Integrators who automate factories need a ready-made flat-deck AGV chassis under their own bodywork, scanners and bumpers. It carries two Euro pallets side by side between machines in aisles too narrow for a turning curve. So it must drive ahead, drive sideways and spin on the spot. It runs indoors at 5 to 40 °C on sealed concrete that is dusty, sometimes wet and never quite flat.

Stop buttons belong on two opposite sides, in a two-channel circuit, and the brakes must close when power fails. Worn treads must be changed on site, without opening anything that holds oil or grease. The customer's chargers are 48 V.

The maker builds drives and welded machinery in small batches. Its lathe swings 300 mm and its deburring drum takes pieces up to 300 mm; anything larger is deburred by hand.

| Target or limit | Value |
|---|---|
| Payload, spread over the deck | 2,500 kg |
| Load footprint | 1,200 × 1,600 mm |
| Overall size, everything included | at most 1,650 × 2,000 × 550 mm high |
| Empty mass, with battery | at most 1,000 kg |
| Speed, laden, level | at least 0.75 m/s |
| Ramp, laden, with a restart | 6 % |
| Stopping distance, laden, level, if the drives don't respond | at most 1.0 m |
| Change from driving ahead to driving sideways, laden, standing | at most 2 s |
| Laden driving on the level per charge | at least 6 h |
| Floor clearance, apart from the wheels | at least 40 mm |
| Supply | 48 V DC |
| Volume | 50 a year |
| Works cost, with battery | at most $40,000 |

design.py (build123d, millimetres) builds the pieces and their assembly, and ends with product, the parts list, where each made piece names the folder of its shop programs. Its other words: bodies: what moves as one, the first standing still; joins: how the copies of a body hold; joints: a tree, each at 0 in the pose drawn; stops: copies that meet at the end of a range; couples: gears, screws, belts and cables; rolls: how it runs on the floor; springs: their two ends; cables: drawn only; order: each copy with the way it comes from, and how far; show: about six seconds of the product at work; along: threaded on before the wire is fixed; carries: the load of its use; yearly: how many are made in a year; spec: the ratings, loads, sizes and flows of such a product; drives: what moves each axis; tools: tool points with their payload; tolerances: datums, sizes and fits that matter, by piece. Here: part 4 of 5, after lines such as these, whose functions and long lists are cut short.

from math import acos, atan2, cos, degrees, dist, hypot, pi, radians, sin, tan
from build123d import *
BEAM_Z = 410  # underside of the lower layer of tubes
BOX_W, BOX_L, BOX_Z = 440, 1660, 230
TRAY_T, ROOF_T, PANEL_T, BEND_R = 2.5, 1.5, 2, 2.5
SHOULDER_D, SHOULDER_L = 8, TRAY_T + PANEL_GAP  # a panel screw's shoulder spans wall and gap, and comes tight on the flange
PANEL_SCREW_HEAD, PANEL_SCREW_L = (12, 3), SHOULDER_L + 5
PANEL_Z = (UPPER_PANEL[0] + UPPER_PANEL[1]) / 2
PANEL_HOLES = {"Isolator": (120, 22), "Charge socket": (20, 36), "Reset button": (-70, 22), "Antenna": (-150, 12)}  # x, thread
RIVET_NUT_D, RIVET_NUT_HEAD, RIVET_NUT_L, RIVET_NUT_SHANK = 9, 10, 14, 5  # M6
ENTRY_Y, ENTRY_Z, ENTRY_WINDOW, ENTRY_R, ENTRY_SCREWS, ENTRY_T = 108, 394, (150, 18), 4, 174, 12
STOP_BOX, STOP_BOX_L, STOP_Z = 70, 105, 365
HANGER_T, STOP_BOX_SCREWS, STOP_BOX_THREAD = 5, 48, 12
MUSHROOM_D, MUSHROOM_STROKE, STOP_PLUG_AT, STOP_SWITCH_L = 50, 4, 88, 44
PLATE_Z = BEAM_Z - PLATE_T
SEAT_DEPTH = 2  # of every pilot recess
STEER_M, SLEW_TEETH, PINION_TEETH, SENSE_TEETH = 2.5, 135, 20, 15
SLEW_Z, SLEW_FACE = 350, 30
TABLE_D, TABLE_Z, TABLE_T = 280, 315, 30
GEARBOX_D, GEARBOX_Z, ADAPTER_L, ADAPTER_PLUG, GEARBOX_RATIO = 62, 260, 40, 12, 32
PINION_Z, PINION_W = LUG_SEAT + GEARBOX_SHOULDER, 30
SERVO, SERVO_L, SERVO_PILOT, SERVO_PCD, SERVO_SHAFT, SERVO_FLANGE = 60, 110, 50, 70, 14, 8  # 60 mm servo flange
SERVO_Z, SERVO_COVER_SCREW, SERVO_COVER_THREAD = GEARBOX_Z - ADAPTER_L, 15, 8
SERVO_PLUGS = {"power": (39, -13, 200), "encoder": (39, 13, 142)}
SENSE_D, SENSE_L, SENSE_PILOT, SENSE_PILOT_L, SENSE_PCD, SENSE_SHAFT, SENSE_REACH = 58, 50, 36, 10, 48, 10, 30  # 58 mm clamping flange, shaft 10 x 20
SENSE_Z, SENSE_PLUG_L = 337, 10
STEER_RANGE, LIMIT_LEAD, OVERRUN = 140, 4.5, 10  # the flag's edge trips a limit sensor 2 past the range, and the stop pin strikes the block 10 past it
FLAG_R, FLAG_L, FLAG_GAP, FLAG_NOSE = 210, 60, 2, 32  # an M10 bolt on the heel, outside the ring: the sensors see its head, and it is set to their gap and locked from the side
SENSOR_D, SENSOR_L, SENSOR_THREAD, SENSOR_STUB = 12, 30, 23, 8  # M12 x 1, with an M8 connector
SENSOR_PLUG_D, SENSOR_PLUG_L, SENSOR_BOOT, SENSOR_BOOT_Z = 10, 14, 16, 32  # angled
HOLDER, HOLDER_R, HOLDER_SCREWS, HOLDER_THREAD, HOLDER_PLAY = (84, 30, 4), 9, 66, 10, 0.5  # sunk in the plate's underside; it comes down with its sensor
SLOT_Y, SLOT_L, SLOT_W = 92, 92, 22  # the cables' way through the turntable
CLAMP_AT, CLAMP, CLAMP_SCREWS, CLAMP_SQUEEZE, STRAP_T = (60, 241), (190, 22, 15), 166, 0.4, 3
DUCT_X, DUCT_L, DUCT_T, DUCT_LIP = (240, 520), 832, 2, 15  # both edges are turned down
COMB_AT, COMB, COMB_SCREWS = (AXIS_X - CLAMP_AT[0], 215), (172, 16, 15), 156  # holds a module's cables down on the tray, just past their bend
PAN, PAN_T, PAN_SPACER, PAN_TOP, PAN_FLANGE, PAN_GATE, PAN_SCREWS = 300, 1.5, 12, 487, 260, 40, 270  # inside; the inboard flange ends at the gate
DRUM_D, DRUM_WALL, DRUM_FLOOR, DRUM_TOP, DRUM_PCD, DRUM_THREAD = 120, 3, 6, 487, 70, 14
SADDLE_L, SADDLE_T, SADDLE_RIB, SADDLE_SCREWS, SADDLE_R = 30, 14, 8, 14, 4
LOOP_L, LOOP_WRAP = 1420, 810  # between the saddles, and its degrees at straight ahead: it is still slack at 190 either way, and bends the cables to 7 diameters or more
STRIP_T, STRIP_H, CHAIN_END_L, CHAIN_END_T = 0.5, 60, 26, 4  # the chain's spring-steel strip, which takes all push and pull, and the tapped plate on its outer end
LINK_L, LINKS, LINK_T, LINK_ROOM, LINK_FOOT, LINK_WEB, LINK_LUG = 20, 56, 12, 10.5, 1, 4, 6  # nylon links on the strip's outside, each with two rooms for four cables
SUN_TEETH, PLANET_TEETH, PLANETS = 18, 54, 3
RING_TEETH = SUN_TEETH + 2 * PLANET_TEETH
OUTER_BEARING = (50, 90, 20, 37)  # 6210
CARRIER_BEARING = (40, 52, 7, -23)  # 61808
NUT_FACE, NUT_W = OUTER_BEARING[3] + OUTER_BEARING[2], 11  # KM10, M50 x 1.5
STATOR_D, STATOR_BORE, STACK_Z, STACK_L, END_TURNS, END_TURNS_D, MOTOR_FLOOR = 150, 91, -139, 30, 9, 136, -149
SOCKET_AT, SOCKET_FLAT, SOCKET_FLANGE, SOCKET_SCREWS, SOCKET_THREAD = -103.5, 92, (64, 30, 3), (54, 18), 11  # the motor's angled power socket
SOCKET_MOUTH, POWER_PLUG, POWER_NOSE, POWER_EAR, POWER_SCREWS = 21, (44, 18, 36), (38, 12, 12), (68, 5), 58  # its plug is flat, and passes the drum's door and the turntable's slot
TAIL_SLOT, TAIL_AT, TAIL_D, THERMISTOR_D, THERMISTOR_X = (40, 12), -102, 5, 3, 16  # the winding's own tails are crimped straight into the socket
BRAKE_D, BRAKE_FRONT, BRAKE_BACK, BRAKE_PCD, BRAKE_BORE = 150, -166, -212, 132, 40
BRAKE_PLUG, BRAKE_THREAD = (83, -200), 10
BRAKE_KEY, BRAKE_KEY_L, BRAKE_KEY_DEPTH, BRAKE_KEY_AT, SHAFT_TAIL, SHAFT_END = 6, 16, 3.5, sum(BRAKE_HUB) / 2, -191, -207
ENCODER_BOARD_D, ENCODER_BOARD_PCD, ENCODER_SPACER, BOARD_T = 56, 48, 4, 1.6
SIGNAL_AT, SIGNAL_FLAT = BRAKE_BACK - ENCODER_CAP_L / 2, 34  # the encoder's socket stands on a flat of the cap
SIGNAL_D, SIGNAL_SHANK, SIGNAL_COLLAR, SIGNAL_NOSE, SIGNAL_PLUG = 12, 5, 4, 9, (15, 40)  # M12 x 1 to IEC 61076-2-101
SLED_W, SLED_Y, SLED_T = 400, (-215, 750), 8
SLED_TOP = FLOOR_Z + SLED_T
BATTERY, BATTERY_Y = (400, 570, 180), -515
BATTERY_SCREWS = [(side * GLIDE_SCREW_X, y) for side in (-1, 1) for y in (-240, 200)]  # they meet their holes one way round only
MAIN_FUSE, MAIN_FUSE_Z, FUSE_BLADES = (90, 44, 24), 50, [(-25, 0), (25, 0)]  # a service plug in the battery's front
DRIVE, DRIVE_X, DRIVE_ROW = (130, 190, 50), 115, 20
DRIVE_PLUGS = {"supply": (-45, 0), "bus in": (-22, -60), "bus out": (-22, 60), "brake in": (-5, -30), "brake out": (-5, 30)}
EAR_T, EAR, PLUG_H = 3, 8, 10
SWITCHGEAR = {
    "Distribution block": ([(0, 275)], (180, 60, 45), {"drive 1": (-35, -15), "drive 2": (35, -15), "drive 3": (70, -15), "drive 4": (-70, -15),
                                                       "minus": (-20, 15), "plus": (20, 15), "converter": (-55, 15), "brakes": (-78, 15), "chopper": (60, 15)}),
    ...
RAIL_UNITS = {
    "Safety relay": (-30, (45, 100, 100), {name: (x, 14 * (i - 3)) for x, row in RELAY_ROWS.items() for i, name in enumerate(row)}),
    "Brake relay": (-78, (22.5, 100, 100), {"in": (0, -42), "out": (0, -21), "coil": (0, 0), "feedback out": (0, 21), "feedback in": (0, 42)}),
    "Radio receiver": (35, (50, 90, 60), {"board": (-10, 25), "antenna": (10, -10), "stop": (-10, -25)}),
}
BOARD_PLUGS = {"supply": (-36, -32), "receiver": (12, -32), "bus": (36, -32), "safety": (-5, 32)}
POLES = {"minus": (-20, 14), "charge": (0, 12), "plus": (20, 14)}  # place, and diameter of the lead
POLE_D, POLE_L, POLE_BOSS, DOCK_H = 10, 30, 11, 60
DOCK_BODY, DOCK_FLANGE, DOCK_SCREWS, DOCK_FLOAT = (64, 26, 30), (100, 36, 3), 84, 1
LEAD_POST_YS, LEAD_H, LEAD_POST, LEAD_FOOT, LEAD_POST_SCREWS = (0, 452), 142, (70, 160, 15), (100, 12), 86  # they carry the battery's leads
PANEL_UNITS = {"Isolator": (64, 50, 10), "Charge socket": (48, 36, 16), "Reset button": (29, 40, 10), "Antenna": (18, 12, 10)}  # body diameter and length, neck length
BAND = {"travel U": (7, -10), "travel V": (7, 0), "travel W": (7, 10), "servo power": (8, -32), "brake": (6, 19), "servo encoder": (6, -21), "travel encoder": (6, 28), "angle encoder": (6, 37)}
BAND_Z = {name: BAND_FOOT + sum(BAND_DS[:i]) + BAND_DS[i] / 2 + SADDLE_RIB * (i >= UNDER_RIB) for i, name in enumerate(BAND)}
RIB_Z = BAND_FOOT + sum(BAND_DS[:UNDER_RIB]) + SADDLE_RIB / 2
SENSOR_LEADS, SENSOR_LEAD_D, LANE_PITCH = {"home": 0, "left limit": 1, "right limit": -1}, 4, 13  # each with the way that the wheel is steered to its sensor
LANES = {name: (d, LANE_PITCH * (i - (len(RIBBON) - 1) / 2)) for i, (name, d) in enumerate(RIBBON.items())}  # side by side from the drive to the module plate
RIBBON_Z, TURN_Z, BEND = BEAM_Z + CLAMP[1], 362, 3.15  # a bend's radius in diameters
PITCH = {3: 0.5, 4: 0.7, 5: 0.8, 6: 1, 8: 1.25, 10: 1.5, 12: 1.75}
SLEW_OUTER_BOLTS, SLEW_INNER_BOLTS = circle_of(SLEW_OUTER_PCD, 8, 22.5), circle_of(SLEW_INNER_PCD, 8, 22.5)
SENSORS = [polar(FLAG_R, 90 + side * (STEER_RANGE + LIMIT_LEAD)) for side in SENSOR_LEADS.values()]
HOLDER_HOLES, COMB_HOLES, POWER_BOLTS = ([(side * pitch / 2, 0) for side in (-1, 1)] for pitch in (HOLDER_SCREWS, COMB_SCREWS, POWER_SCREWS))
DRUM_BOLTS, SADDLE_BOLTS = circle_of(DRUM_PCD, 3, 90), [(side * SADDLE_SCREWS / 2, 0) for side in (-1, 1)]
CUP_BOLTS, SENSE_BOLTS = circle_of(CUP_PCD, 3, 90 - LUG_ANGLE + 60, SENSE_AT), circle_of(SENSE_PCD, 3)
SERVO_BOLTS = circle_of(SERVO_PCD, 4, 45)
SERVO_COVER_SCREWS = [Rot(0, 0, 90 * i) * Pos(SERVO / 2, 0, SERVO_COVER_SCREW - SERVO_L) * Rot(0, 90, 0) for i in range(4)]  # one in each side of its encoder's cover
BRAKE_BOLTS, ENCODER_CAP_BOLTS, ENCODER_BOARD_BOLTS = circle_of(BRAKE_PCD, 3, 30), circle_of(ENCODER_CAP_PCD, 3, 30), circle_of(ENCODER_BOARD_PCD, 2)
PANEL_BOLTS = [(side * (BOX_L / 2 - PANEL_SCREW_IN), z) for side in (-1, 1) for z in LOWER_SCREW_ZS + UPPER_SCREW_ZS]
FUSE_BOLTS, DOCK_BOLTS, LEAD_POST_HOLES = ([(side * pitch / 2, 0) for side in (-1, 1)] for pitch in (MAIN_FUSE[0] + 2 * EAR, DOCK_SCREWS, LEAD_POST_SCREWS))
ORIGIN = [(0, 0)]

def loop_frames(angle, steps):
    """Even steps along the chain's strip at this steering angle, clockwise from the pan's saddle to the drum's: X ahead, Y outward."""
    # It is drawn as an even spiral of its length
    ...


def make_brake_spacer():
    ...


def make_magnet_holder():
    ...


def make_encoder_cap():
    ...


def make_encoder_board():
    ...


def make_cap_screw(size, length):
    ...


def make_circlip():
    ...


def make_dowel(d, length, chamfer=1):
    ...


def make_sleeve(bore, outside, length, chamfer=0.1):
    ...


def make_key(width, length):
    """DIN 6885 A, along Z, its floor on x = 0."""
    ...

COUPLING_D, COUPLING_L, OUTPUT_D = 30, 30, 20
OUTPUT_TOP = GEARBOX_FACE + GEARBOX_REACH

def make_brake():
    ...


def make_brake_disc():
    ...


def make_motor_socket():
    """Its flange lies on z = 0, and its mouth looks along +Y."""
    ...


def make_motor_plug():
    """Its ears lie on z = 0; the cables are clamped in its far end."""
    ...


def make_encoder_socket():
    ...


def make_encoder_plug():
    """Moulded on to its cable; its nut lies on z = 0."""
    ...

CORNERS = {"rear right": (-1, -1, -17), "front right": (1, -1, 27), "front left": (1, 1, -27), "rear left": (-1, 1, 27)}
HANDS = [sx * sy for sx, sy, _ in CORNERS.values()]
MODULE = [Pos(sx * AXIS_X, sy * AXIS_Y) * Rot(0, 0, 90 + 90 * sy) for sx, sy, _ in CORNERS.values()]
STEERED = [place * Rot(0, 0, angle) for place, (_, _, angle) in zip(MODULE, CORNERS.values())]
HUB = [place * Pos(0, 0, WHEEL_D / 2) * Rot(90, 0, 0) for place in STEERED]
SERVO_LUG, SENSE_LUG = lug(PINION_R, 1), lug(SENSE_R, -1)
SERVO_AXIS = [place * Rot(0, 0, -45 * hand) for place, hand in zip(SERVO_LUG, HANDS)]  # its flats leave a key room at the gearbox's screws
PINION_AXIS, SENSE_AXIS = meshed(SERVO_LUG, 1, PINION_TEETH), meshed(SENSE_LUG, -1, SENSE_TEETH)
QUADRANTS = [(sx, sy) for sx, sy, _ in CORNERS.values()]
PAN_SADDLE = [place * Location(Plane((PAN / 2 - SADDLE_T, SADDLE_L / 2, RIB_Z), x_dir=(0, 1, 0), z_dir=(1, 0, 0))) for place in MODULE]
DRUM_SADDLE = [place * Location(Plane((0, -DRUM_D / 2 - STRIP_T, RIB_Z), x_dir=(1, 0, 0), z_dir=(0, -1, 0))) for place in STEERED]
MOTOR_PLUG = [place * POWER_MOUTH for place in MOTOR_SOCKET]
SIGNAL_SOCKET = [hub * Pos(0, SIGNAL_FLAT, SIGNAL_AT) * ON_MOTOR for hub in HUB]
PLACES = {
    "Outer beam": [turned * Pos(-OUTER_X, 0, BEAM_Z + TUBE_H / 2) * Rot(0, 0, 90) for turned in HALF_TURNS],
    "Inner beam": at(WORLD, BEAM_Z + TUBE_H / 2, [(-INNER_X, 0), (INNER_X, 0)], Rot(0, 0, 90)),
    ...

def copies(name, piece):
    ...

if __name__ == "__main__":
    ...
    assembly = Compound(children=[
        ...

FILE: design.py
        *copies("Motor screw", make_cap_screw(8, 50)),  # Motor screw
        *copies("Motor socket", make_motor_socket()),  # Motor socket
        *copies("Motor socket screw", make_cap_screw(4, 12)),  # Motor socket screw
        *copies("Motor plug", make_motor_plug()),  # Motor plug
        *copies("Motor plug screw", make_cap_screw(4, 10)),  # Motor plug screw
        *copies("Brake spacer", make_brake_spacer()),  # Brake spacer
        *copies("Brake key", make_key(BRAKE_KEY, BRAKE_KEY_L)),  # Brake key
        *copies("Brake", make_brake()),  # Brake
        *copies("Brake disc", make_brake_disc()),  # Brake disc
        *copies("Brake circlip", make_circlip()),  # Brake circlip
        *copies("Brake screw", make_cap_screw(6, 60)),  # Brake screw
        *copies("Magnet holder", make_magnet_holder()),  # Magnet holder
        *copies("Magnet", make_dowel(6, 3, 0.15)),  # Magnet
        *copies("Encoder spacer", make_sleeve(3.2, 6, ENCODER_SPACER)),  # Encoder spacer
        *copies("Encoder board", make_encoder_board()),  # Encoder board
        *copies("Encoder board screw", make_cap_screw(3, 12)),  # Encoder board screw
        *copies("Encoder cap", make_encoder_cap()),  # Encoder cap
        *copies("Encoder cap screw", make_cap_screw(3, 30)),  # Encoder cap screw
        *copies("Encoder socket", make_encoder_socket()),  # Encoder socket
        *copies("Encoder plug", make_encoder_plug()),  # Encoder plug
    ])


# ---------------------------------------------------------------- Product
S235, S355, C45, ALUMINIUM = "mild steel S235", "structural steel S355", "steel C45", "aluminium 6061-T6"
CASE_STEEL, ACETAL, BRASS, EPDM = "case-hardening steel 16MnCr5", "acetal (POM)", "brass C360", "rubber EPDM"
ALLOY_STEEL = "alloy steel 42CrMo4"  # quenched and tempered; the ring gears' nitriding is left out
POLYURETHANE = "rubber"  # cast polyester-urethane (AU), 94 Shore A; a laden wheel squashes its tread by about 6 %
NYLON, ASA = "PA12", "ASA"
GREY, DECK_GREY, SLATE, BLACK = "#9a9e9a paint", "#b3ada3 paint", "#474b52 paint", "#131415 paint"
STEEL, ZINC, BLACKED, ANODISED, BLACK_PLASTIC = "steel", "zinc steel", "blackened steel", "#131415 anodised", "black plastic"
SLEWING_RING = "four-point ball slewing ring bearing 220 x 342.5, sealed, 135 hardened teeth of module 2.5"
GEARBOX = "planetary gearbox, size 70, 32:1, 77 N m, 123 N m peak, taper-roller output for 3.2 kN radial at mid shaft, splined shaft, with motor adapter and clamp coupling"
STEERING_SERVO = "servo motor 60 flange, 48 V 400 W, 1.27 N m, 3000 rpm, with encoder"
ANGLE_ENCODER = "multi-turn absolute encoder 58 mm, CANopen, 24 V"
TRAVEL_MOTOR = "frameless permanent-magnet motor 150 x 30, 48 V 1500 W, 4.8 N m, 3000 rpm, with thermistor"
MOTOR_BRAKE = "spring-applied brake 48 V, 30 W to lift and 8 W to hold, sprung for 6 N m, with two hand-release screws"
GROMMET = "push-in cable grommet 6 x 8"
LOOP_CHAIN = f"band-type energy chain 63 x 13, {LOOP_L} long, nylon links on a stainless spring-steel strip, with end plate"
STOP_BUTTON = "emergency stop switch 22 mm, latching, two break contacts, 24 V"


def point(place, x=0, y=0, z=0):
    return [round(v, 4) for v in (place * Pos(x, y, z)).position]


def made(folder, material, finish, **more):
    return {"folder": folder, "material": material, "finish": finish, **more}


def bought(name, finish=None, grams=None, **more):
    return {"bought": name, **({"finish": finish} if finish else {}), **({"grams": grams} if grams else {}), **more}


def thread(d, start, end, pitch=None, male=False):
    return {"male": male, "d": d, "pitch": pitch or PITCH[d], "from": start, "to": end}


def threads(spots, d, mouth, depth):
    return [thread(d, (*spot, mouth), (*spot, mouth + depth)) for spot in spots]


PIECES = {
    "Outer beam": made("outer_beam", S235, GREY),
    "Inner beam": made("inner_beam", S235, GREY),
    "Edge tube": made("edge_tube", S235, GREY),
    "Side tube": made("side_tube", S235, GREY),
    "Cross member": made("cross_member", S235, GREY),
    "Deck plate": made("deck_plate", S235, DECK_GREY),
    "Nut bar": made("nut_bar", S235, BLACKED),
    "Post": made("post", S235, GREY),
    "Runner": made("runner", S235, GREY),
    "Tray": made("tray", S235, GREY),
    "Roof": made("roof", S235, GREY),
    "Lower panel": made("lower_panel", S235, GREY),
    "Upper panel": made("upper_panel", S235, GREY),
    "Switch panel": made("switch_panel", S235, GREY),
    "Panel screw": bought("low-head shoulder screw M5, shoulder 8 x 3.5", BLACKED, 4.5, threads=[thread(5, (0, 0, -SHOULDER_L), (0, 0, -PANEL_SCREW_L), male=True)]),
    "Press nut": bought("CLINCH M5"),
    "Wall nut": bought("CLINCH M5"),
    "Panel pin": bought("self-clinching flush-head pilot pin 5 x 8", STEEL, 1.2),
    "Hatch cover": made("hatch_cover", S235, GREY),
    "Hatch screw": bought("ISO7380 M5x8"),
    "Fuse cover nut": bought("CLINCH M5"),
    "Fuse cover": made("fuse_cover", S235, GREY),
    "Fuse cover screw": bought("ISO7380 M5x8"),
    "Rivet nut": bought("knurled blind rivet nut M6, small countersunk head", ZINC, 3, threads=threads(ORIGIN, 6, -RIVET_NUT_SHANK, RIVET_NUT_SHANK - RIVET_NUT_L)),
    "Clamp tab": made("clamp_tab", S235, BLACKED),
    "Tab screw": bought("ISO7380 M6x16", BLACKED),
    "Stop hanger": made("stop_hanger", S235, GREY),
    "Hanger grommet": bought(GROMMET, "black rubber", 0.4, material=EPDM),
    "Stop box": bought("push-button enclosure 70 x 70 x 105, IP65, with cable grip", "#dfe2e2 plastic", 180, threads=threads([(side * STOP_BOX_SCREWS / 2, 0) for side in (-1, 1)], 5, 0, STOP_BOX_THREAD) + [
        thread(16, (STOP_BOX / 2, 0, STOP_PLUG_AT), (STOP_BOX / 2 - 9, 0, STOP_PLUG_AT), 1.5), thread(22, (0, 0, STOP_BOX_L), (0, 0, STOP_BOX_L - 6), 1)]),
    "Stop box screw": bought("ISO7380 M5x16"),
    "Blanking plug": bought("blanking plug M16 x 1.5", BLACK_PLASTIC, 3, threads=[thread(16, (0, 0, 0), (0, 0, -7), 1.5, True)]),
    "Stop switch": bought(STOP_BUTTON, BLACK_PLASTIC, 40, threads=[thread(22, (0, 0, 0), (0, 0, -9), 1, True)]),
    "Mushroom": bought(STOP_BUTTON, "#d8261c plastic", 20),
    "Entry frame": bought("split cable entry frame with eleven strain-relief grommets", BLACK_PLASTIC, 90),
    "Entry screw": bought("ISO4762 M5x18"),
    "Cable tray": made("cable_tray", S235, GREY),
    "Cable tray screw": bought("ISO7380 M6x12"),
    "Cable comb": made("cable_comb", ACETAL, BLACK_PLASTIC),
    "Comb screw": bought("ISO7380 M5x16"),
    "Battery rail front": made("battery_rail_front", ACETAL, BLACK_PLASTIC),
    "Battery rail rear": made("battery_rail_rear", ACETAL, BLACK_PLASTIC),
    "Battery rail screw": bought("ISO4762 M5x10"),
    "Battery": bought("LiFePO4 battery 48 V 150 Ah, 200 A, 450 A peak, IP65, with protection board, thermistors, blind-mate plug and a fused charge port switched by a pilot", "#23384f paint", 62000,
                      threads=threads(BATTERY_SCREWS, 8, 0, 14) + [thread(5, (x, -BATTERY[1] / 2, MAIN_FUSE_Z), (x, 10 - BATTERY[1] / 2, MAIN_FUSE_Z)) for x, _ in FUSE_BOLTS]),
    "Battery screw": bought("ISO4762 M8x20"),
    "Equipment plate": made("equipment_plate", ALUMINIUM, "aluminium"),
    "Plate screw": bought("ISO4762 M6x10"),
    "Dock bracket": made("dock_bracket", S235, ZINC),
    "Bracket screw": bought("ISO4762 M5x12"),
    "Battery socket": bought("floating blind-mate battery socket 48 V 250 A, finger-proof, with charge and pilot contacts", BLACK_PLASTIC, 210),
    "Socket screw": bought("ISO4762 M5x10"),
    "Lead post": made("lead_post", ACETAL, BLACK_PLASTIC),
    "Lead post screw": bought("ISO4762 M5x18"),
    "Servo drive": bought("two-axis servo drive 48 V, 80 A and 25 A peak, CANopen with a switchable 120 ohm terminator, safe torque off, brake output with a supply of its own", "#2b2d30 paint", 1600),
    "Distribution block": bought("two-pole distribution block 48 V 250 A with four 63 A fuses, one of 25 A and one of 6 A", BLACK_PLASTIC, 900),
    "Contactor": bought("DC contactor 48 V 250 A with mirror contact, 24 V coil with varistor, tap on its input", BLACK_PLASTIC, 650),
    "Precharge relay": bought("precharge module 48 V with relay, 22 ohm resistor, 3 A fuse and ready contact, 24 V coil", BLACK_PLASTIC, 120),
    "Control fuse": bought("fuse 6 A 80 V in its holder", BLACK_PLASTIC, 45),
    "Main fuse": bought("battery service plug with fuse 250 A 80 V", "#e06a14 plastic", 260),
    "Main fuse screw": bought("ISO4762 M5x10"),
    "Brake chopper": bought("brake chopper 48 V with resistor and two-pole thermal switch, on at 59 V, 5 kW for 1 s, 500 W for 1 min", "aluminium", 1100),
    "Converter": bought("DC-DC converter 48 V to 24 V 100 W, fused", "aluminium", 520),
    "Unit screw": bought("ISO4762 M5x10"),
    "Mounting rail": bought("top-hat rail EN 60715 35 x 7.5, 180 long", ZINC, 60),
    "Rail screw": bought("ISO7380 M5x8"),
    "Safety relay": bought("two-channel safety relay 24 V with off-delay contacts, feedback loop, monitored reset and rail clip", "#e3c21a plastic", 300),
    "Brake relay": bought("safety contact block 24 V, two force-guided relays in series, 48 V 6 A DC, with feedback contacts and rail clip", "#e3c21a plastic", 180),
    "Radio receiver": bought("safety radio remote receiver 433 MHz 24 V, PL d, with two stop contacts and rail clip", "#8d9296 plastic", 180),
    "Board spacer": bought("nylon spacer 6 x 3.2 x 10", "white plastic", 0.3, material="PA6"),
    "Control board": made("control_board", "FR4", "green"),
    "Board screw": bought("ISO4762 M3x16"),
    "Isolator": bought("battery isolator key switch 48 V 250 A", "#c0281e plastic", 330, threads=[thread(22, (0, 0, -PANEL_T), (0, 0, PANEL_UNITS["Isolator"][2]), 1, True)]),
    "Isolator nut": bought("panel nut M22 x 1", "nickel", 12, threads=[thread(22, (0, 0, 0), (0, 0, 4), 1)]),
    "Charge socket": bought("keyed charge socket 58 V 50 A with pilot and two break contacts", "#2456a6 plastic", 110, threads=[thread(36, (0, 0, -PANEL_T), (0, 0, PANEL_UNITS["Charge socket"][2]), 1, True)]),
    "Charge socket nut": bought("panel nut M36 x 1", "nickel", 25, threads=[thread(36, (0, 0, 0), (0, 0, 4), 1)]),
    "Reset button": bought("reset push button 24 V", "#2456a6 plastic", 40, threads=[thread(22, (0, 0, -PANEL_T), (0, 0, PANEL_UNITS["Reset button"][2]), 1, True)]),
    "Reset button nut": bought("panel nut M22 x 1", "nickel", 12, threads=[thread(22, (0, 0, 0), (0, 0, 4), 1)]),
    "Antenna": bought("stub antenna 433 MHz", "black plastic", 15, threads=[thread(12, (0, 0, -PANEL_T), (0, 0, PANEL_UNITS["Antenna"][2]), 1, True)]),
    "Antenna nut": bought("panel nut M12 x 1", "nickel", 4, threads=[thread(12, (0, 0, 0), (0, 0, 4), 1)]),
    "Wall grommet": bought(GROMMET, "black rubber", 0.4, material=EPDM),
    "Module plate": made("module_plate", S355, "#a9bdbb zinc steel"),
    "Module dowel": bought("ISO2338 10x20"),
    "Module screw": bought("ISO4762 M12x25"),
    "Stop block": made("stop_block", S235, BLACKED),
    "Block screw": bought("ISO4762 M8x30"),
    "Sensor holder": made("sensor_holder", S235, ZINC, threads=[thread(SENSOR_D, (0, 0, 0), (0, 0, HOLDER[2]), 1)]),
    "Holder screw": bought("ISO10642 M4x12"),
    "Proximity sensor": bought("inductive proximity sensor M12 x 1, flush, 4 mm, 24 V, short, with M8 connector", "nickel", 25, threads=[
        thread(SENSOR_D, (0, 0, 0), (0, 0, SENSOR_THREAD), 1, True), thread(SENSOR_STUB, (0, 0, SENSOR_THREAD), (0, 0, SENSOR_L), 1, True)]),
    "Sensor nut": bought("sensor lock nut M12 x 1", "nickel", 4, threads=[thread(12, (0, 0, 0), (0, 0, 4), 1)]),
    "Sensor plug": bought("angled M8 plug, moulded on its lead", BLACK_PLASTIC, 6, threads=[thread(SENSOR_STUB, (0, 0, SENSOR_THREAD), (0, 0, SENSOR_L + 2), 1)]),
    "Cable clamp": made("cable_clamp", ACETAL, BLACK_PLASTIC),
    "Clamp strap": made("clamp_strap", S235, ZINC),
    "Clamp screw": bought("ISO4762 M6x60"),
    "Pan spacer": bought("steel spacer 12 x 6.4 x 12", ZINC, 8),
    "Loop pan": made("loop_pan", S235, BLACK),
    "Pan screw": bought("ISO7380 M6x25"),
    **{f"Loop chain {corner}": bought(LOOP_CHAIN, BLACK_PLASTIC, 600, flexible=True, threads=[
        thread(4, *[(PAN / 2 - SADDLE_T - depth, SADDLE_L / 2 + y, RIB_Z) for depth in (0, STRIP_T + CHAIN_END_T)]) for y, _ in SADDLE_BOLTS]) for corner in CORNERS},
    "Cable drum": made("cable_drum", ASA, BLACK_PLASTIC),
    "Drum limiter": bought("headed compression limiter sleeve for M6, 9 x 6", ZINC, 2.5),
    "Drum screw": bought("ISO7380 M6x16"),
    "Drum insert": bought("INSERT M4x8"),
    "Pan saddle": made("pan_saddle", NYLON, BLACK_PLASTIC),
    "Drum saddle": made("band_saddle", NYLON, BLACK_PLASTIC),
    "Pan saddle screw": bought("ISO7380 M4x20"),
    "Drum saddle screw": bought("ISO4762 M4x16"),
    "Slewing ring outer": bought(SLEWING_RING, "#77797a steel", 8600, threads=threads(SLEW_OUTER_BOLTS, 10, PLATE_Z + SEAT_DEPTH - SLEW_Z, -22)),
    "Outer ring screw": bought("ISO4762 M10x35"),
    "Slewing ring inner": bought(SLEWING_RING, "#77797a steel", 6700, threads=threads(SLEW_INNER_BOLTS, 10, 0, 22)),
    "Inner ring screw": bought("ISO4762 M10x35"),
    "Turntable left": made("turntable_left", S355, SLATE, threads=threads([(0, FLAG_R)], 10, 0, TABLE_T)),
    "Turntable right": made("turntable_right", S355, SLATE, threads=threads([(0, FLAG_R)], 10, 0, TABLE_T)),
    "Stop pin": bought("hardened ground dowel ISO 8734 20 m6 x 70", STEEL, 172),
    "Flag bolt": bought("ISO4017 M10x60"),
    "Flag nut": bought("ISO4032 M10"),
    "Cable grip": made("cable_grip", EPDM, "black rubber"),
    "Gear guard": made("gear_guard", ACETAL, BLACK_PLASTIC),
    "Guard screw": bought("ISO4762 M4x40"),
    "Leg dowel": bought("ISO2338 10x30"),
    "Leg screw": bought("ISO4762 M12x40"),
    "Gusset screw": bought("ISO4762 M12x50"),
    "Gearbox housing": bought(GEARBOX, STEEL, 1400),
    "Gearbox adapter": bought(GEARBOX, ANODISED, 280, threads=threads(SERVO_BOLTS, 5, 0, 12) + [thread(6, (-SERVO / 2, 0, ADAPTER_PLUG), (-COUPLING_D / 2, 0, ADAPTER_PLUG))]),
    "Adapter plug": bought("ISO7380 M6x6", ZINC),
    "Gearbox input": bought(GEARBOX, STEEL, 120),
    "Gearbox output": bought(GEARBOX, STEEL, 180, threads=threads(ORIGIN, 5, OUTPUT_TOP, -12)),
    "Gearbox screw": bought("ISO4762 M5x20"),
    "Steering servo": bought(STEERING_SERVO, BLACK, 1550, threads=[thread(3, point(place), point(place, z=-SERVO_COVER_THREAD)) for place in SERVO_COVER_SCREWS]),
    "Steering servo shaft": bought(STEERING_SERVO, STEEL, 150),
    "Servo cover screw": bought("ISO7380 M3x6", ZINC),
    "Servo screw": bought("ISO4762 M5x16"),
    "Pinion": made("pinion", CASE_STEEL, STEEL),
    "Pinion washer": bought("shaft end washer 5.3 x 24 x 2.5", ZINC, 8),
    "Pinion screw": bought("ISO7380 M5x12"),
    "Encoder flange": made("encoder_flange", ALUMINIUM, ANODISED),
    "Encoder flange screw": bought("ISO4762 M4x14"),
    "Angle encoder": bought(ANGLE_ENCODER, BLACK, 260, threads=threads(SENSE_BOLTS, 4, 0, -9)),
    "Angle encoder shaft": bought(ANGLE_ENCODER, STEEL, 40),
    "Angle encoder screw": bought("ISO4762 M4x10"),
    "Encoder gear": made("encoder_gear", ACETAL, BLACK_PLASTIC),
    "Gear set screw": bought("ISO4026 M4x10"),
    "Leg": made("leg", S355, BLACK),
    "Gusset": made("gusset", S355, BLACK),
    "Axle": made("axle", C45, STEEL),
    "Axle screw": bought("ISO4762 M8x30"),
    "Rim": made("rim", S355, "#85898a steel"),
    "Tyre band": made("tyre_band", S355, "#85898a steel"),
    "Tread": made("tread", POLYURETHANE, "#d8931c rubber"),
    "Main bearing inner": bought("ball bearing 61836-2RS 180 x 225 x 22", STEEL, 750),
    "Main bearing outer": bought("ball bearing 61836-2RS 180 x 225 x 22", STEEL, 1250),
    "Hub seal": bought("radial shaft seal 190 x 225 x 12", "black rubber", 130, material="rubber NBR"),
    "Carrier bearing inner": bought("ball bearing 61808 C3 40 x 52 x 7", STEEL, 13),
    "Carrier bearing outer": bought("ball bearing 61808 C3 40 x 52 x 7", STEEL, 21),
    "Carrier": made("carrier", ALLOY_STEEL, STEEL),
    "Carrier snap ring": bought("snap ring for shafts WR 40, 40 x 1.5", BLACKED, 3.4, material="spring steel", flexible=True),
    "Planet pin": made("planet_pin", CASE_STEEL, STEEL),
    "First planet": made("first_planet", CASE_STEEL, STEEL),
    "First needle bearing": bought("drawn-cup needle bearing HK1012", STEEL, 5),
    "Fixed ring": made("fixed_ring", ALLOY_STEEL, STEEL),
    "Sun": made("sun", CASE_STEEL, STEEL),
    "Axle pin": bought("hardened ground dowel 20 h6 x 50, 60 HRC", STEEL, 122),
    "Second planet": made("second_planet", CASE_STEEL, STEEL),
    "Second needle bearing": bought("drawn-cup needle bearing HK2020", STEEL, 20),
    "Axle cap": made("axle_cap", C45, STEEL),
    "Axle cap screw": bought("ISO4762 M10x25"),
    "Wheel ring": made("wheel_ring", ALLOY_STEEL, STEEL),
    "Wheel ring screw": bought("ISO4762 M8x45"),
    "Hub disc": made("hub_disc", C45, ZINC),
    "Disc O-ring": bought("ORING 231x3", material="rubber NBR"),
    "Keeper screw": bought("ISO10642 M4x12"),
    "Disc screw": bought("ISO4762 M6x20", ZINC),
    "Jack screw": bought("ISO4026 M6x6", ZINC),
    "Outer bearing inner": bought("open ball bearing 6210 C3 50 x 90 x 20", STEEL, 170),
    "Outer bearing outer": bought("open ball bearing 6210 C3 50 x 90 x 20", STEEL, 290),
    "Lock nut": bought("self-locking bearing nut KM10, M50 x 1.5", STEEL, 140, threads=[thread(OUTER_BEARING[0], (0, 0, 0), (0, 0, NUT_W), 1.5)]),
    "Hub cover": made("hub_cover", C45, BLACKED),
    "Cover O-ring": bought("ORING 94x2", material="rubber NBR"),
    "Cover screw": bought("ISO4762 M6x16", ZINC),
    "Grease nipple": bought("funnel-type grease nipple DIN 3405 A M6", ZINC, 2, threads=[thread(6, (0, 0, 0), (0, 0, -6), male=True)]),
    "Grease plug": bought("ISO7380 M6x6", BLACKED),
    "Motor plate": made("motor_plate", ALUMINIUM, ANODISED),
    "Plate O-ring": bought("ORING 136x2.5", material="rubber NBR"),
    "Shaft seal": bought("radial shaft seal 25 x 40 x 7", "black rubber", 8, material="rubber NBR"),
    "Motor shaft": made("motor_shaft", CASE_STEEL, STEEL),
    "Front bearing inner": bought("BEARING 6005"),
    "Front bearing outer": bought("BEARING 6005"),
    "Rear bearing inner": bought("BEARING 6004"),
    "Rear bearing outer": bought("BEARING 6004"),
    "Rotor": bought(TRAVEL_MOTOR, "#55585c steel", 1100),
    "Stator": bought(TRAVEL_MOTOR, "copper", 3300),
    "Motor housing": made("motor_housing", ALUMINIUM, ANODISED),
    "Wave washer": bought("wave spring washer 33 x 41 for a 6004 bearing, 3 high when free", STEEL, 2),
    "Motor plate screw": bought("ISO10642 M4x16"),
    "Motor screw": bought("ISO4762 M8x50"),
    "Motor socket": bought("angled flange socket, three 80 A and two signal contacts, keyed, with its gasket, IP65", BLACK_PLASTIC, 60, threads=[
        thread(4, *[(x, SOCKET_MOUTH - depth, POWER_PLUG[1] / 2) for depth in (0, POWER_EAR[1])]) for x, _ in POWER_BOLTS]),
    "Motor socket screw": bought("ISO4762 M4x12"),
    "Motor plug": bought("flat screw-locked plug, three 80 A and two signal contacts, keyed, with cable clamp, IP65", BLACK_PLASTIC, 70),
    "Motor plug screw": bought("ISO4762 M4x10"),
    "Brake spacer": made("brake_spacer", C45, BLACKED),
    "Brake key": bought("parallel key DIN 6885 A 6 x 6 x 16", STEEL, 4),
    "Brake": bought(MOTOR_BRAKE, ZINC, 3900, threads=threads(ENCODER_CAP_BOLTS + ENCODER_BOARD_BOLTS, 3, BRAKE_BACK, BRAKE_THREAD)),
    "Brake disc": bought(MOTOR_BRAKE, STEEL, 350),
    "Brake circlip": bought("circlip DIN 471 20 x 1.2", BLACKED, 1.3, material="spring steel", flexible=True),
    "Brake screw": bought("ISO4762 M6x60"),
    "Magnet holder": made("magnet_holder", BRASS, "brass"),
    "Magnet": bought("MAGNET 6x3"),
    "Encoder spacer": bought("nylon spacer 6 x 3.2 x 4", "white plastic", 0.1, material="PA6"),
    "Encoder board": made("encoder_board", "FR4", "green"),
    "Encoder board screw": bought("ISO4762 M3x12"),
    "Encoder cap": made("encoder_cap", ALUMINIUM, ANODISED, threads=[thread(SIGNAL_D, (0, SIGNAL_FLAT, SIGNAL_AT), (0, ENCODER_BOARD_D / 2, SIGNAL_AT), 1)]),
    "Encoder cap screw": bought("ISO4762 M3x30"),

    "Encoder socket": bought("M12 flange socket, 12 poles, keyed, with O-ring and wires to a JST GH plug", "nickel", 15, threads=[
        thread(SIGNAL_D, (0, 0, 0), (0, 0, -SIGNAL_SHANK), 1, True), thread(SIGNAL_D, (0, 0, SIGNAL_COLLAR), (0, 0, SIGNAL_COLLAR + SIGNAL_NOSE), 1, True)]),
    "Encoder plug": bought("M12 plug, 12 poles, moulded on its cable with strain relief", BLACK_PLASTIC, 20, threads=[thread(SIGNAL_D, (0, 0, 0), (0, 0, SIGNAL_NOSE + 2), 1)]),
}


def way(place, x=0, y=0, z=1):
    return [round(v, 6) for v in (place * Pos(x, y, z)).position - place.position]


def every(*names):
    return [f"{name}-{i + 1}" for name in names for i in range(len(PLACES[name]))]


def on(k, *names):
    """The copies of these pieces on module k."""
    found = []
    for name in names:
        if name == "Turntable":
            found.append(f"Turntable {'left' if HANDS[k] > 0 else 'right'}-{k // 2 + 1}")
        else:
            count = len(PLACES[name]) // len(CORNERS)
            found += every(name)[k * count:(k + 1) * count]
    return found


def put(copies, side=None, travel=0, **more):
    return {"put": copies, **({"from": side, "travel": travel} if side else {}), **more}


def group(name, *steps):
    return {"group": name, "steps": list(steps)}


UP, DOWN = [0, 0, 1], [0, 0, -1]
FIRST_RATIO, SECOND_RATIO = 1 + RING_TEETH / SUN_TEETH, RING_TEETH / SUN_TEETH
STEER_RATIO = GEARBOX_RATIO * SLEW_TEETH / PINION_TEETH
MOTOR_RPM, TRAVEL_TORQUE, SERVO_TORQUE, EFFICIENCY, PAYLOAD = 3000, 4.8, 1.27, 0.9, 2500
BODIES, JOINS, JOINTS, COUPLES, DRIVES, STOPS, SPRINGS, MODULE_STEPS, CABLES = {"frame": ["Deck plate-1"]}, [], [], [], [], [], [], [], []


def hinge(name, parent, place, members, **more):
    BODIES[name] = members
    JOINTS.append({"name": name, "type": "hinge", "on": parent, "moves": name, "at": point(place), "axis": way(place), **more})


def couple(follower, driver, ratio, between, **more):
    COUPLES.append({"follows": follower, "drive": driver, "ratio": ratio, "between": between, **more})


def module_motion(k, corner, angle):
    # A steering range is the controller's; the limit sensors and the stop block lie beyond it
    steer, wheel, carrier, rotor, pinion, servo, sense = (f"{corner} {name}" for name in ("steer", "wheel", "carrier", "rotor", "pinion", "servo", "encoder"))
    hinge(steer, "frame", STEERED[k] * Pos(0, 0, SLEW_Z), on(
        k, "Turntable", "Slewing ring inner", "Inner ring screw", "Stop pin", "Flag bolt", "Flag nut", "Cable grip", "Cable drum", "Drum limiter", "Drum screw", "Drum insert", "Drum saddle", "Drum saddle screw", "Gear guard", "Guard screw",
        "Leg dowel", "Leg screw", "Leg", "Gusset", "Gusset screw", "Gearbox housing", "Gearbox adapter", "Gearbox screw", "Steering servo", "Servo screw", "Encoder flange", "Encoder flange screw",
        "Angle encoder", "Angle encoder screw", "Grease nipple", "Axle", "Axle screw", "Axle pin", "Axle cap", "Axle cap screw", "Lock nut", "Main bearing inner", "Outer bearing inner", "Carrier bearing outer", "Fixed ring",
        "Motor plate", "Plate O-ring", "Shaft seal", "Front bearing outer", "Rear bearing outer", "Wave washer", "Motor housing", "Stator", "Motor plate screw", "Motor screw", "Brake", "Brake screw",
        "Motor socket", "Motor socket screw", "Motor plug", "Motor plug screw", "Encoder socket", "Encoder plug", "Adapter plug", "Servo cover screw",
        "Encoder spacer", "Encoder board", "Encoder board screw", "Encoder cap", "Encoder cap screw"), range=[-STEER_RANGE - angle, STEER_RANGE - angle])
    SPRINGS.append({"copy": f"Loop chain {corner}-1", "from": ["frame", point(PAN_SADDLE[k])], "to": [steer, point(DRUM_SADDLE[k])]})
    hinge(wheel, steer, HUB[k], on(k, "Rim", "Tyre band", "Tread", "Main bearing outer", "Hub seal", "Hub disc", "Disc O-ring", "Keeper screw", "Disc screw", "Wheel ring", "Wheel ring screw", "Outer bearing outer",
                                   "Jack screw", "Hub cover", "Cover O-ring", "Cover screw", "Grease plug"))
    hinge(carrier, steer, HUB[k] * Pos(0, 0, CARRIER_BEARING[3]), on(k, "Carrier", "Sun", "Planet pin", "Carrier bearing inner", "Carrier snap ring"))
    hinge(rotor, steer, HUB[k] * Pos(0, 0, STACK_Z), on(k, "Motor shaft", "Rotor", "Front bearing inner", "Rear bearing inner", "Brake spacer", "Brake key", "Brake disc", "Brake circlip", "Magnet holder", "Magnet"))
    for stage, parent in (("Second", steer), ("First", carrier)):
        for i, (planet, needles) in enumerate(zip(on(k, f"{stage} planet"), on(k, f"{stage} needle bearing"))):
            name = f"{corner} {stage.lower()} planet {i + 1}"
            hinge(name, parent, PLACES[f"{stage} planet"][k * PLANETS + i], [planet, needles])
            JOINS.append([needles, planet, "press"])
            if stage == "Second":
                couple(name, wheel, RING_TEETH / PLANET_TEETH, [planet, *on(k, "Wheel ring")])
            else:
                couple(name, carrier, -RING_TEETH / PLANET_TEETH, [planet, *on(k, "Fixed ring")], planet=True)
    couple(carrier, f"{corner} second planet 1", -PLANET_TEETH / SUN_TEETH, on(k, "Sun", "Second planet")[:2])
    couple(rotor, carrier, FIRST_RATIO, on(k, "Motor shaft", "First planet")[:2], planet=True)
    hinge(pinion, steer, SERVO_LUG[k] * Pos(0, 0, PINION_Z), on(k, "Pinion", "Gearbox output", "Pinion washer", "Pinion screw"))
    hinge(servo, steer, SERVO_LUG[k] * Pos(0, 0, SERVO_Z), on(k, "Steering servo shaft", "Gearbox input"))
    hinge(sense, steer, SENSE_LUG[k] * Pos(0, 0, SENSE_Z), on(k, "Encoder gear", "Angle encoder shaft", "Gear set screw"))
    couple(pinion, steer, SLEW_TEETH / PINION_TEETH, on(k, "Pinion", "Slewing ring outer"), planet=True)
    couple(sense, steer, SLEW_TEETH / SENSE_TEETH, on(k, "Encoder gear", "Slewing ring outer"), planet=True)
    couple(servo, pinion, GEARBOX_RATIO, on(k, "Gearbox input", "Gearbox output"), unit=True)
    for joint, by, torque, ratio in ((wheel, ("Stator", "Rotor"), TRAVEL_TORQUE, FIRST_RATIO * SECOND_RATIO), (steer, ("Steering servo", "Steering servo shaft"), SERVO_TORQUE, STEER_RATIO)):
        rated = round(torque * ratio * EFFICIENCY)
        DRIVES.append({"joint": joint, "by": on(k, *by), "rated": rated, "peak": 2 * rated, "speed": round(MOTOR_RPM * 6 / ratio), "brake": joint == wheel})


def module_joins(k):
    pressed = [("Main bearing outer", "Rim"), ("Hub seal", "Rim"), ("Main bearing inner", "Axle"), ("Outer bearing outer", "Hub disc"), ("Carrier bearing outer", "Axle"),
               ("Carrier bearing inner", "Carrier"), ("Fixed ring", "Axle"), ("Planet pin", "Carrier"), ("Axle pin", "Axle"), ("Shaft seal", "Motor plate"), ("Front bearing outer", "Motor plate"),
               ("Front bearing inner", "Motor shaft"), ("Rear bearing inner", "Motor shaft"), ("Cable grip", "Turntable"), ("Drum insert", "Cable drum"),
               ("Rotor", "Motor shaft"), ("Brake disc", "Motor shaft"), ("Stop pin", "Turntable"), ("Leg dowel", "Leg"), ("Module dowel", "Module plate")]
    others = [("Gusset", "Leg", "weld"), ("Tread", "Tyre band", "overmould"), ("Stator", "Motor housing", "glue"), ("Magnet holder", "Motor shaft", "glue"), ("Magnet", "Magnet holder", "glue"),
              ("Gearbox input", "Steering servo shaft", "clamp"), ("Brake circlip", "Motor shaft", "snap"), ("Carrier snap ring", "Carrier", "snap")]
    for piece, holder, how in [(*pair, "press") for pair in pressed] + others:
        JOINS.extend([copy, *on(k, holder), how] for copy in on(k, piece))


def module_order(k, corner):
    out, back, top = way(HUB[k]), way(HUB[k], z=-1), way(HUB[k], 0, 1, 0)
    step = lambda names, side=None, travel=0, **more: put(on(k, *names.split(", ")), side, travel, **more)
    fit = lambda name, side, travel: put([f"@{corner} {name}"], side, travel)
    aside = lambda name, *steps: group(f"{corner} {name}", *steps)
    planet_sets = lambda stage: [aside(f"{stage} {i + 1}", put([planet]), put([needles], out, 25)) for i, (planet, needles) in enumerate(zip(on(k, f"{stage} planet"), on(k, f"{stage} needle bearing")))]
    clamps, sensors = on(k, "Cable clamp"), list(zip(SENSOR_LEADS, on(k, "Sensor holder"), on(k, "Proximity sensor"), on(k, "Sensor nut")))
    return [
        aside("tyre", step("Tyre band"), step("Tread", in_place="poured")),
        aside("wheel", step("Rim"), step("Main bearing outer, Main bearing inner", back, 40), step("Hub seal", back, 15)),
        *planet_sets("First"), *planet_sets("Second"),
        aside("carrier", step("Carrier"), *[fit(f"First {i + 1}", back, 20) for i in range(PLANETS)], step("Planet pin", back, 30)),
        aside("disc", step("Hub disc"), step("Disc O-ring", back, 15), step("Wheel ring", back, 10), step("Wheel ring screw", back, 50)),
        aside("cover", step("Hub cover"), step("Cover O-ring", back, 10)),
        aside("shaft", step("Motor shaft"), step("Rotor", back, 100), step("Rear bearing inner, Rear bearing outer", back, 60), step("Front bearing inner, Front bearing outer", out, 55)),
        aside("housing", step("Motor housing"), step("Wave washer", out, 80), step("Stator", out, 65), step("Motor socket", top, 15), step("Motor socket screw", top, 30)),
        aside("cap", step("Encoder cap"), step("Encoder socket", top, 10)),
        aside("motor", step("Motor plate"), step("Shaft seal", out, 25), step("Plate O-ring", out, 10), fit("shaft", back, 60), fit("housing", back, 120), step("Motor plate screw", out, 50), step("Brake spacer", back, 50),
              step("Brake key", way(HUB[k], 1, 0, 0), 10), step("Brake, Brake disc", back, 50), step("Brake circlip", back, 30), step("Brake screw", back, 65), step("Magnet holder", back, 20),
              step("Magnet", back, 10), step("Encoder spacer", back, 10), step("Encoder board", back, 10), step("Encoder board screw", back, 15), fit("cap", back, 25), step("Encoder cap screw", back, 35)),
        aside("leg", step("Leg"), step("Gusset", back, 20)),
        aside("drive", fit("leg", None, 0), step("Leg dowel", top, 20), step("Axle", out, 10), step("Axle screw", back, 45), step("Axle pin", out, 45), step("Fixed ring", back, 50),
              step("Carrier bearing outer, Carrier bearing inner", out, 55), fit("carrier", back, 75), step("Carrier snap ring", out, 50),
              fit("wheel", out, 90), step("Sun", out, 90), *[fit(f"Second {i + 1}", out, 65) for i in range(PLANETS)], step("Axle cap", out, 40), step("Axle cap screw", out, 75), fit("disc", out, 80),
              step("Keeper screw", out, 25), step("Outer bearing outer, Outer bearing inner", out, 35), step("Lock nut", out, 15), step("Grease nipple", out, 15),
              fit("cover", out, 15), step("Cover screw", out, 20), step("Grease plug", out, 10), fit("tyre", out, 130), step("Disc screw", out, 25), step("Jack screw", out, 15)),
        # Each sensor goes in from below on its holder, and comes out so under the vehicle, with the motor steered away from it
        *[aside(name, put([holder]), put([sensor], UP, 10), put([nut], UP, 30)) for name, holder, sensor, nut in sensors],
        aside("plate", step("Module plate"), step("Module dowel", UP, 25), step("Stop block", DOWN, 10), step("Block screw", UP, 35),
              *[fit(name, DOWN, 35) for name in SENSOR_LEADS], step("Holder screw", DOWN, 15), step("Sensor plug", UP, 10)),
        # Gearbox and angle encoder go in from below with their gears on, and come out so under the vehicle
        aside("gearbox", step("Gearbox housing, Gearbox adapter, Gearbox input, Gearbox output"), step("Pinion", UP, 35), step("Pinion washer", UP, 10), step("Pinion screw", UP, 20)),
        aside("servo", step("Steering servo, Steering servo shaft"), *[put([screw], way(SERVO_AXIS[k] * place), 10) for screw, place in zip(on(k, "Servo cover screw"), SERVO_COVER_SCREWS)]),
        aside("encoder", step("Encoder flange"), step("Angle encoder, Angle encoder shaft", DOWN, 65), step("Angle encoder screw", UP, 20), step("Encoder gear", UP, 25),
              step("Gear set screw", way(SENSE_AXIS[k], 1, 0, 0), 15)),
        # The cables are laid in the chain on the bench, and through the drum's gate and door, before the drum's saddle closes on them
        aside("loop", step("Cable drum"), step("Drum insert", way(DRUM_SADDLE[k]), 10), put([f"Loop chain {corner}-1"], UP, 70), step("Drum saddle", UP, 70),
              step("Drum saddle screw", way(DRUM_SADDLE[k]), 20)),
        aside("module", step("Turntable"), step("Stop pin", UP, 30), step("Flag nut", UP, 10), step("Flag bolt", UP, 40), step("Slewing ring inner, Slewing ring outer", UP, 50),
              step("Inner ring screw", DOWN, 50), fit("drive", DOWN, 25), step("Leg screw", UP, 100), step("Gusset screw", UP, 60), step("Gear guard", UP, 45), step("Guard screw", UP, 55),
              fit("gearbox", DOWN, 75), step("Gearbox screw", DOWN, 30), fit("servo", DOWN, 35), step("Servo screw", DOWN, 20), step("Adapter plug", way(SERVO_AXIS[k], -1, 0, 0), 10),
              fit("encoder", DOWN, 65), step("Encoder flange screw", DOWN, 20), fit("plate", UP, 20), step("Outer ring screw", UP, 40),
              step("Pan spacer", UP, 15), step("Loop pan", UP, 20), step("Pan screw", UP, 30),
              # The loop is lowered into the pan with its plugs going ahead through the turntable's slot; then the pan's saddle, the clamp and the slit grip close on the cables
              fit("loop", UP, 150), step("Drum limiter", UP, 150), step("Drum screw", UP, 160), step("Pan saddle", UP, 70), step("Pan saddle screw", way(PAN_SADDLE[k]), 25),
              put(clamps[:1], UP, 10), put(clamps[1:], UP, 10), step("Clamp strap", UP, 10), step("Clamp screw", UP, 60), step("Cable grip", DOWN, 15),
              # The motor goes on last, and comes off under the vehicle once it is unplugged
              fit("motor", back, 150), step("Motor screw", back, 110), step("Motor plug", back, 15), step("Motor plug screw", back, 15), step("Encoder plug", top, 15)),
        fit("module", DOWN, 100), step("Module screw", DOWN, 40),
    ]


for k, (corner, (_, _, angle)) in enumerate(CORNERS.items()):
    module_motion(k, corner, angle)
    module_joins(k)
    MODULE_STEPS += module_order(k, corner)

for i, place in enumerate(PLACES["Mushroom"]):
    name, pair = f"stop button {i + 1}", [f"Mushroom-{i + 1}", f"Stop switch-{i + 1}"]
    BODIES[name] = pair[:1]
    JOINTS.append({"name": name, "type": "slide", "on": "frame", "moves": name, "at": point(place), "axis": way(place, z=-1), "range": [0, MUSHROOM_STROKE], "holds_by": pair})
    STOPS += [{"joint": name, "at": end, "between": pair} for end in (0, MUSHROOM_STROKE)]

# MIG fillet welds; the deck and the thin roof are stitched
JOINS += [[a, b, "weld"] for a in every("Edge tube") for b in every("Outer beam", "Inner beam", "Side tube")]
JOINS += [[a, b, "weld"] for a in every("Cross member") for b in every("Inner beam", "Side tube")]
JOINS += [[a, b, "weld"] for a, b in zip(every("Side tube"), every("Outer beam"))]
JOINS += [["Deck plate-1", b, "weld"] for b in every("Edge tube", "Side tube", "Cross member")]
JOINS += [[a, b, "weld"] for a, b in zip(every("Stop hanger"), every("Outer beam"))]
JOINS += [[post, f"{name}-{side}", "weld"] for post, side in zip(every("Post"), (1, 2, 2, 1)) for name in ("Inner beam", "Runner")]
JOINS += [["Tray-1", b, "weld"] for b in every("Post", "Runner", "Roof")]
JOINS += [[copy, "Tray-1", "press"] for copy in every("Wall grommet", "Wall nut", "Fuse cover nut", "Panel pin")]
JOINS += [[nut, post, "crimp"] for nut, post in zip(every("Rivet nut"), every("Post"))]  # set with a riveter, which upsets them behind the wall
JOINS += [[grommet, hanger, "press"] for grommet, hanger in zip(every("Hanger grommet"), every("Stop hanger"))]
PANELS = ["Lower panel-1", "Upper panel-1", "Lower panel-2", "Switch panel-1"]
PANEL_NUTS = {panel: [every("Press nut")[side * len(PANEL_BOLTS) + 2 * i:][:2] for side in (0, 1)] for i, panel in enumerate(PANELS)}
JOINS += [[nut, panel, "press"] for panel, (aft, fore) in PANEL_NUTS.items() for nut in aft + fore]
JOINS += [[f"{name}-1", "Mounting rail-1", "clamp"] for name in RAIL_UNITS]  # they hook on and a spring clip snaps over the rail's edge

# Electrics
# 48 V, 200 A (420 A peak): battery, its 250 A fuse in the service plug, battery socket, isolator, two contactors in series, distribution block, all in 50 mm2;
#   four 63 A branches feed the drives, and a 25 A one the brake chopper, which takes the braking energy when the battery is full or cut off; two 10 mm2 wires each.
#   The precharge relay bridges only the first contactor; once the drives are charged, its ready contact passes the coil's 24 V on to that contactor.
# 48 V, 2.4 A: the brakes' only supply, from the block's 6 A fuse through the brake relay's two contacts in series, and from drive to drive by their "brake in" and "brake out".
# 48 V, 2 A: from the first contactor's input, so live once the isolator is on, through the 6 A control fuse to the converter, and back to the distribution block's minus.
# 24 V, 4 A: converter to safety relay (and through it the coils of contactors, precharge relay and brake relay) and to the control board, which feeds the receiver and,
#   by the bus cable, the drives' logic and sensors. The CAN line is terminated on the board and in the last drive; the other drives' and the encoders' terminators are off.
# 58 V, 30 A: charge socket to the battery's own fused charge port, 2 x 6 mm2 and a pilot pair; the port is dead until the charger's plug closes the pilot.
# Each drive serves one module:
#   travel motor, 40 A and 80 A peak: "travel U", "travel V" and "travel W", single cores of 10 mm2, which bear 50 A side by side, to the motor's plug;
#   its encoder board, 5 V: "travel encoder", to the M12 plug on the cap;
#   its brake, 0.6 A to lift, then held at half the voltage, and its thermistor, whose pair runs on from the brake's plug to the motor's: "brake";
#   steering servo, 9 A, limited by the drive to 18 A, or 73 N m and 3.1 kN at the gearbox's shaft: "servo power", 3 x 1.5 mm2; its encoder: "servo encoder";
#   absolute encoder, on the CAN tap: "angle encoder"; three proximity sensors, on digital inputs: "home", "left limit", "right limit".
# In series on the safety relay's two channels: both stop buttons, the receiver's stop contacts, which open on the remote's stop or on loss of its signal,
# the charge socket's break contacts, which open while a plug is in, and the brake resistor's two-pole thermal switch. The drives ramp down; half a second later the relay drops
# both contactors, the precharge relay, the brake relay and the torque-off pair in the bus cable, and the brakes close whatever the drives do (stop category 1; they give 0.27 g, laden).
# Its feedback loop runs through both contactors' mirror contacts and the brake relay's: if one has welded, the reset button does nothing. A drive also stops if the board's CAN heartbeat fails.
# The loop's eight cables are chain cables, and only bend. Cores, screens and the smaller plugs are drawn as one round sheath
def laid(body, corners, d, place=Pos(0, 0, 0)):
    """Points and headings along straight runs that are joined by bends."""
    corners = [Vector(point(place, *corner)) for corner in corners]
    runs = [(b - a).normalized() for a, b in zip(corners, corners[1:])]
    marks = [(corners[0], runs[0])]
    for corner, before, after in zip(corners[1:], runs, runs[1:]):
        half = radians(before.get_angle(after)) / 2
        reach = BEND * d * tan(half)
        if half > 0.01:
            middle = [(corner + (after - before).normalized() * BEND * d * (1 / cos(half) - 1), (before + after).normalized())] if half > 0.5 else []
            marks += [(corner - before * reach, before), *middle, (corner + after * reach, after)]
    marks.append((corners[-1], runs[-1]))
    return [[body, [round(v, 2) for v in spot], [round(v, 4) for v in heading]] for i, (spot, heading) in enumerate(marks) if i == 0 or (spot - marks[i - 1][0]).length > 1]


def cable(d, through, finish="black rubber"):
    CABLES.append({"d": d, "finish": finish, "through": through})


def loop(k, corner):
    """The cables' way along the middle of the chain's rooms, from the pan's saddle to the drum's, as (body, place)."""
    frames = loop_frames(CORNERS[corner][2], LINKS // 2)[1:-1]
    return [("frame" if i < len(frames) / 2 else f"{corner} steer", MODULE[k] * frame * Pos(0, LINK_ROOM / 2)) for i, frame in enumerate(frames)]


def sensor_lead(name, lane):
    """From the clamp to a sensor's plug, by a loop on the plate that lets the plug be drawn down through its window."""
    (x, y), side = dict(zip(SENSOR_LEADS, SENSORS))[name], -SENSOR_LEADS[name]
    low, boot = BEAM_Z + SENSOR_LEAD_D / 2, PLATE_Z + SENSOR_BOOT_Z
    if name == "home":
        return [(lane, 200, RIBBON_Z), (lane, 170, boot), (-70, 170, low), (-70, y, low), (-35, y, boot), (x - SENSOR_BOOT, y, boot)]
    return [(lane, 200, RIBBON_Z), (lane, 160, low), (lane, 125, low), (side * 90, 100, low), (side * 90, -205, low), (side * 153, -205, low), (side * 153, y, boot), (x + side * SENSOR_BOOT, y, boot)]


def module_cables(k, corner, sx, sy):
    hand, inward, steer, chain = HANDS[k], MODULE[k].inverse(), f"{corner} steer", loop(k, corner)
    local = lambda place, *spot: point(STEERED[k].inverse() * place, *spot)
    fixed = lambda x, y, z: point(inward, sx * x, sy * y, z)
    over = lambda spot, z: [(*spot[:2], z), spot]
    behind = lambda x, far=0: local(MOTOR_PLUG[k], x, 0, POWER_PLUG[2] + far)
    servo = {name: local(SERVO_AXIS[k], *spot) for name, spot in SERVO_PLUGS.items()}
    sense, brake = local(SENSE_LUG[k], 0, 0, SENSE_Z - SENSE_L - SENSE_PLUG_L), local(HUB[k], 0, *BRAKE_PLUG)
    phases = {name: hand * lane for name, (_, lane) in list(BAND.items())[:3]}
    # The height to which each drops below the turntable, and its corners from there; the phases turn back into their plug, which leaves slack to draw it
    ends = {
        **{name: (295, [*over(behind(x, 24), 295), behind(x)]) for name, x in phases.items()},
        "servo power": (290, [(-50 * hand, 162, 252 - 6 * hand), *over(servo["power"], 252 - 6 * hand)]),
        "servo encoder": (290, [(-40 * hand, 172, 252 + 6 * hand), *over(servo["encoder"], 252 + 6 * hand)]),
        "brake": (290, [(hand * BAND["brake"][1], 204, 290), *over(brake, 250)]),
        "travel encoder": (295, [(hand * BAND["travel encoder"][1], 194, 295), *over(local(SIGNAL_SOCKET[k], 0, 0, SIGNAL_COLLAR + SIGNAL_PLUG[1]), 295)]),
        "angle encoder": (290, [(45 * hand, 150, 250), *over(sense, 250)]),
    }
    for name, (d, lane) in LANES.items():
        x, y, combed, floor = CLAMP_AT[0] + lane, ENTRY_Y + hand * lane, COMB_AT[0] - hand * lane, PLATE_Z + d / 2
        lead = [fixed(DRIVE_X + DRIVE_ROW, y, z) for z in (SLED_TOP + DRIVE[2] + PLUG_H, ENTRY_Z)]
        lead += [fixed(DUCT_X[0], y, ENTRY_Z), fixed(combed, y, floor), fixed(combed, COMB_AT[1] + 25, floor), (x, 270, RIBBON_Z), (x, 220, RIBBON_Z)]
        if name in SENSOR_LEADS:
            cable(d, laid("frame", lead + sensor_lead(name, x), d, MODULE[k]))
            continue
        z, across, lift, (drop, last) = BAND_Z[name], hand * BAND[name][1], (d - CLAMP_SQUEEZE) / 2, ends[name]
        held, pad = PAN / 2 - SADDLE_T + lift, -DRUM_D / 2 - STRIP_T - lift
        lead += [(x + (held - x) * t, 220 - 155 * t, level) for t, level in ((0.25, RIBBON_Z), (0.7, z), (1, z))] + [(held, 0, z)]
        tail = [(SADDLE_L / 2, pad, z), (-41, pad, z), (-41, -14, z), (across, 22, z), (across, 22, TURN_Z), (across, SLOT_Y, TURN_Z), (across, SLOT_Y, drop), *last]
        cable(d, laid("frame", lead, d, MODULE[k]) + [[body, point(place, z=z), way(place, 1, 0, 0)] for body, place in chain] + laid(steer, tail, d, STEERED[k]))
    inner = [(TAIL_D, x) for x in phases.values()] + [(THERMISTOR_D, hand * THERMISTOR_X)]
    for d, x in inner:
        cable(d, laid(steer, [(x, (END_TURNS_D ** 2 / 4 - x ** 2) ** 0.5, TAIL_AT), (x, SOCKET_FLAT, TAIL_AT)], d, HUB[k]))
    branch = [behind(hand * THERMISTOR_X), behind(hand * THERMISTOR_X, 20)]
    cable(THERMISTOR_D, laid(steer, branch + over((6 * hand, *brake[1:]), branch[0][2]), THERMISTOR_D, STEERED[k]))
    # The wires from the cap's socket to the board are drawn without their turn of slack
    cable(4, laid(steer, [(0, SIGNAL_FLAT - SIGNAL_SHANK, SIGNAL_AT), (0, 20, SIGNAL_AT + 1)], 4, HUB[k]))


for k, (corner, (sx, sy, _)) in enumerate(CORNERS.items()):
    module_cables(k, corner, sx, sy)


def terminal(name, which, copy=0, aside=0):
    _, size, spots = {**SWITCHGEAR, **RAIL_UNITS}[name]
    return point(PLACES[name][copy], spots[which][0] + aside, spots[which][1], size[2] + PLUG_H)


def drive_plug(k, name):
    return point(PLACES["Servo drive"][k], *DRIVE_PLUGS[name], DRIVE[2] + PLUG_H)


def board_plug(name):
    return point(PLACES["Control board"][0], *BOARD_PLUGS[name], BOARD_T + 7)


def pole_lead(name):
    """From the back of the battery socket up to the first post."""
    x, y, low, high = POLES[name][0], SLED_Y[0] + DOCK_BODY[2], SLED_TOP + DOCK_H, SLED_TOP + LEAD_H
    return [(x, y, low), (x, y + 30, low), (x, y + 110, high), (x, LEAD_POST_YS[0], high)]


def panel_lead(name, aside=0):
    """Its first two corners, from the back of a unit in the switch panel."""
    x, y = PANEL_HOLES[name][0] + aside, BOX_L / 2 - PANEL_T - PANEL_UNITS[name][1]
    return [(x, y, PANEL_Z), (x, y - 50, PANEL_Z)]


def service_loop(name, aside, x):
    """From a unit in the switch panel down to the plate and up to the posts' height at x, so that the panel can be drawn out 150."""
    start, out = panel_lead(name, aside)
    return [start, out, (start[0], 700, SLED_TOP + 10), (x, 610, SLED_TOP + 10), (x, 570, SLED_TOP + LEAD_H)]


def lead_to(corners, end, d, finish="black rubber"):
    """Level from the last corner, then down on to a terminal."""
    cable(d, laid("frame", [*corners, (*end[:2], corners[-1][2]), end], d), finish)


def arch(start, end, z, d, finish="black rubber"):
    lead_to([start, (*start[:2], z)], end, d, finish)


RED = "#b02018 rubber"
for pole, unit, aside, finish in (("plus", "Isolator", -16, RED), ("charge", "Charge socket", 6, "black rubber")):
    x, d = POLES[pole]
    cable(d, laid("frame", pole_lead(pole) + service_loop(unit, aside, x)[::-1], d), finish)
lead_to(service_loop("Isolator", 16, terminal("Contactor", "in")[0]), terminal("Contactor", "in"), 14, RED)
arch(terminal("Contactor", "out"), terminal("Contactor", "in", 1), 367, 14, RED)
arch(terminal("Contactor", "out", 1), terminal("Distribution block", "plus"), 367, 14, RED)
lead_to(pole_lead("minus"), terminal("Distribution block", "minus"), 14)
for aside, finish in ((-4, RED), (4, "black rubber")):
    arch(terminal("Distribution block", "chopper", aside=aside), terminal("Brake chopper", "supply", aside=aside), 345, 7, finish)
for k, (_, sy) in enumerate(QUADRANTS):
    for aside, finish in ((-4, RED), (4, "black rubber")):
        arch(*[(x + aside, y, z) for x, y, z in (terminal("Distribution block", f"drive {k + 1}"), drive_plug(k, "supply"))], 354 - 9 * sy, 7, finish)
# Precharge and control supply
arch(terminal("Contactor", "tap", aside=-3), terminal("Precharge relay", "in"), 336, 4, RED)
arch(terminal("Precharge relay", "out"), terminal("Contactor", "tap", 1), 336, 4, RED)
arch(terminal("Contactor", "tap", aside=3), terminal("Control fuse", "in"), 340, 4, RED)
arch(terminal("Control fuse", "out"), terminal("Converter", "plus"), 315, 4, RED)
arch(terminal("Distribution block", "converter"), terminal("Converter", "minus"), 320, 4)
arch(terminal("Converter", "relay"), terminal("Safety relay", "supply"), 375, 6)
arch(terminal("Converter", "board"), board_plug("supply"), 425, 5)
# The safety relay's outputs
arch(terminal("Safety relay", "contactor 1"), terminal("Precharge relay", "coil", aside=-3), 407, 5)
arch(terminal("Precharge relay", "coil", aside=3), terminal("Contactor", "coil"), 385, 5)
arch(terminal("Safety relay", "contactor 2"), terminal("Contactor", "coil", 1), 419, 5)
arch(terminal("Safety relay", "brakes"), terminal("Brake relay", "coil"), 372, 5)
arch(terminal("Safety relay", "board"), board_plug("safety"), 372, 5)
# Its feedback loop
arch(terminal("Safety relay", "feedback out"), terminal("Contactor", "mirror", aside=3), 407, 3)
arch(terminal("Contactor", "mirror", aside=-3), terminal("Contactor", "mirror", 1, 3), 335, 3)
arch(terminal("Contactor", "mirror", 1, -3), terminal("Brake relay", "feedback in"), 414, 3)
arch(terminal("Brake relay", "feedback out"), terminal("Safety relay", "feedback in"), 365, 3)
# Its inputs
arch(terminal("Radio receiver", "stop"), terminal("Safety relay", "receiver"), 372, 5)
arch(terminal("Brake chopper", "thermal switch"), terminal("Safety relay", "chopper"), 394, 5)
lead_to(panel_lead("Reset button"), terminal("Safety relay", "reset"), 5)
lead_to([*panel_lead("Charge socket", -14), (-20, 700, 412)], terminal("Safety relay", "charge"), 5)
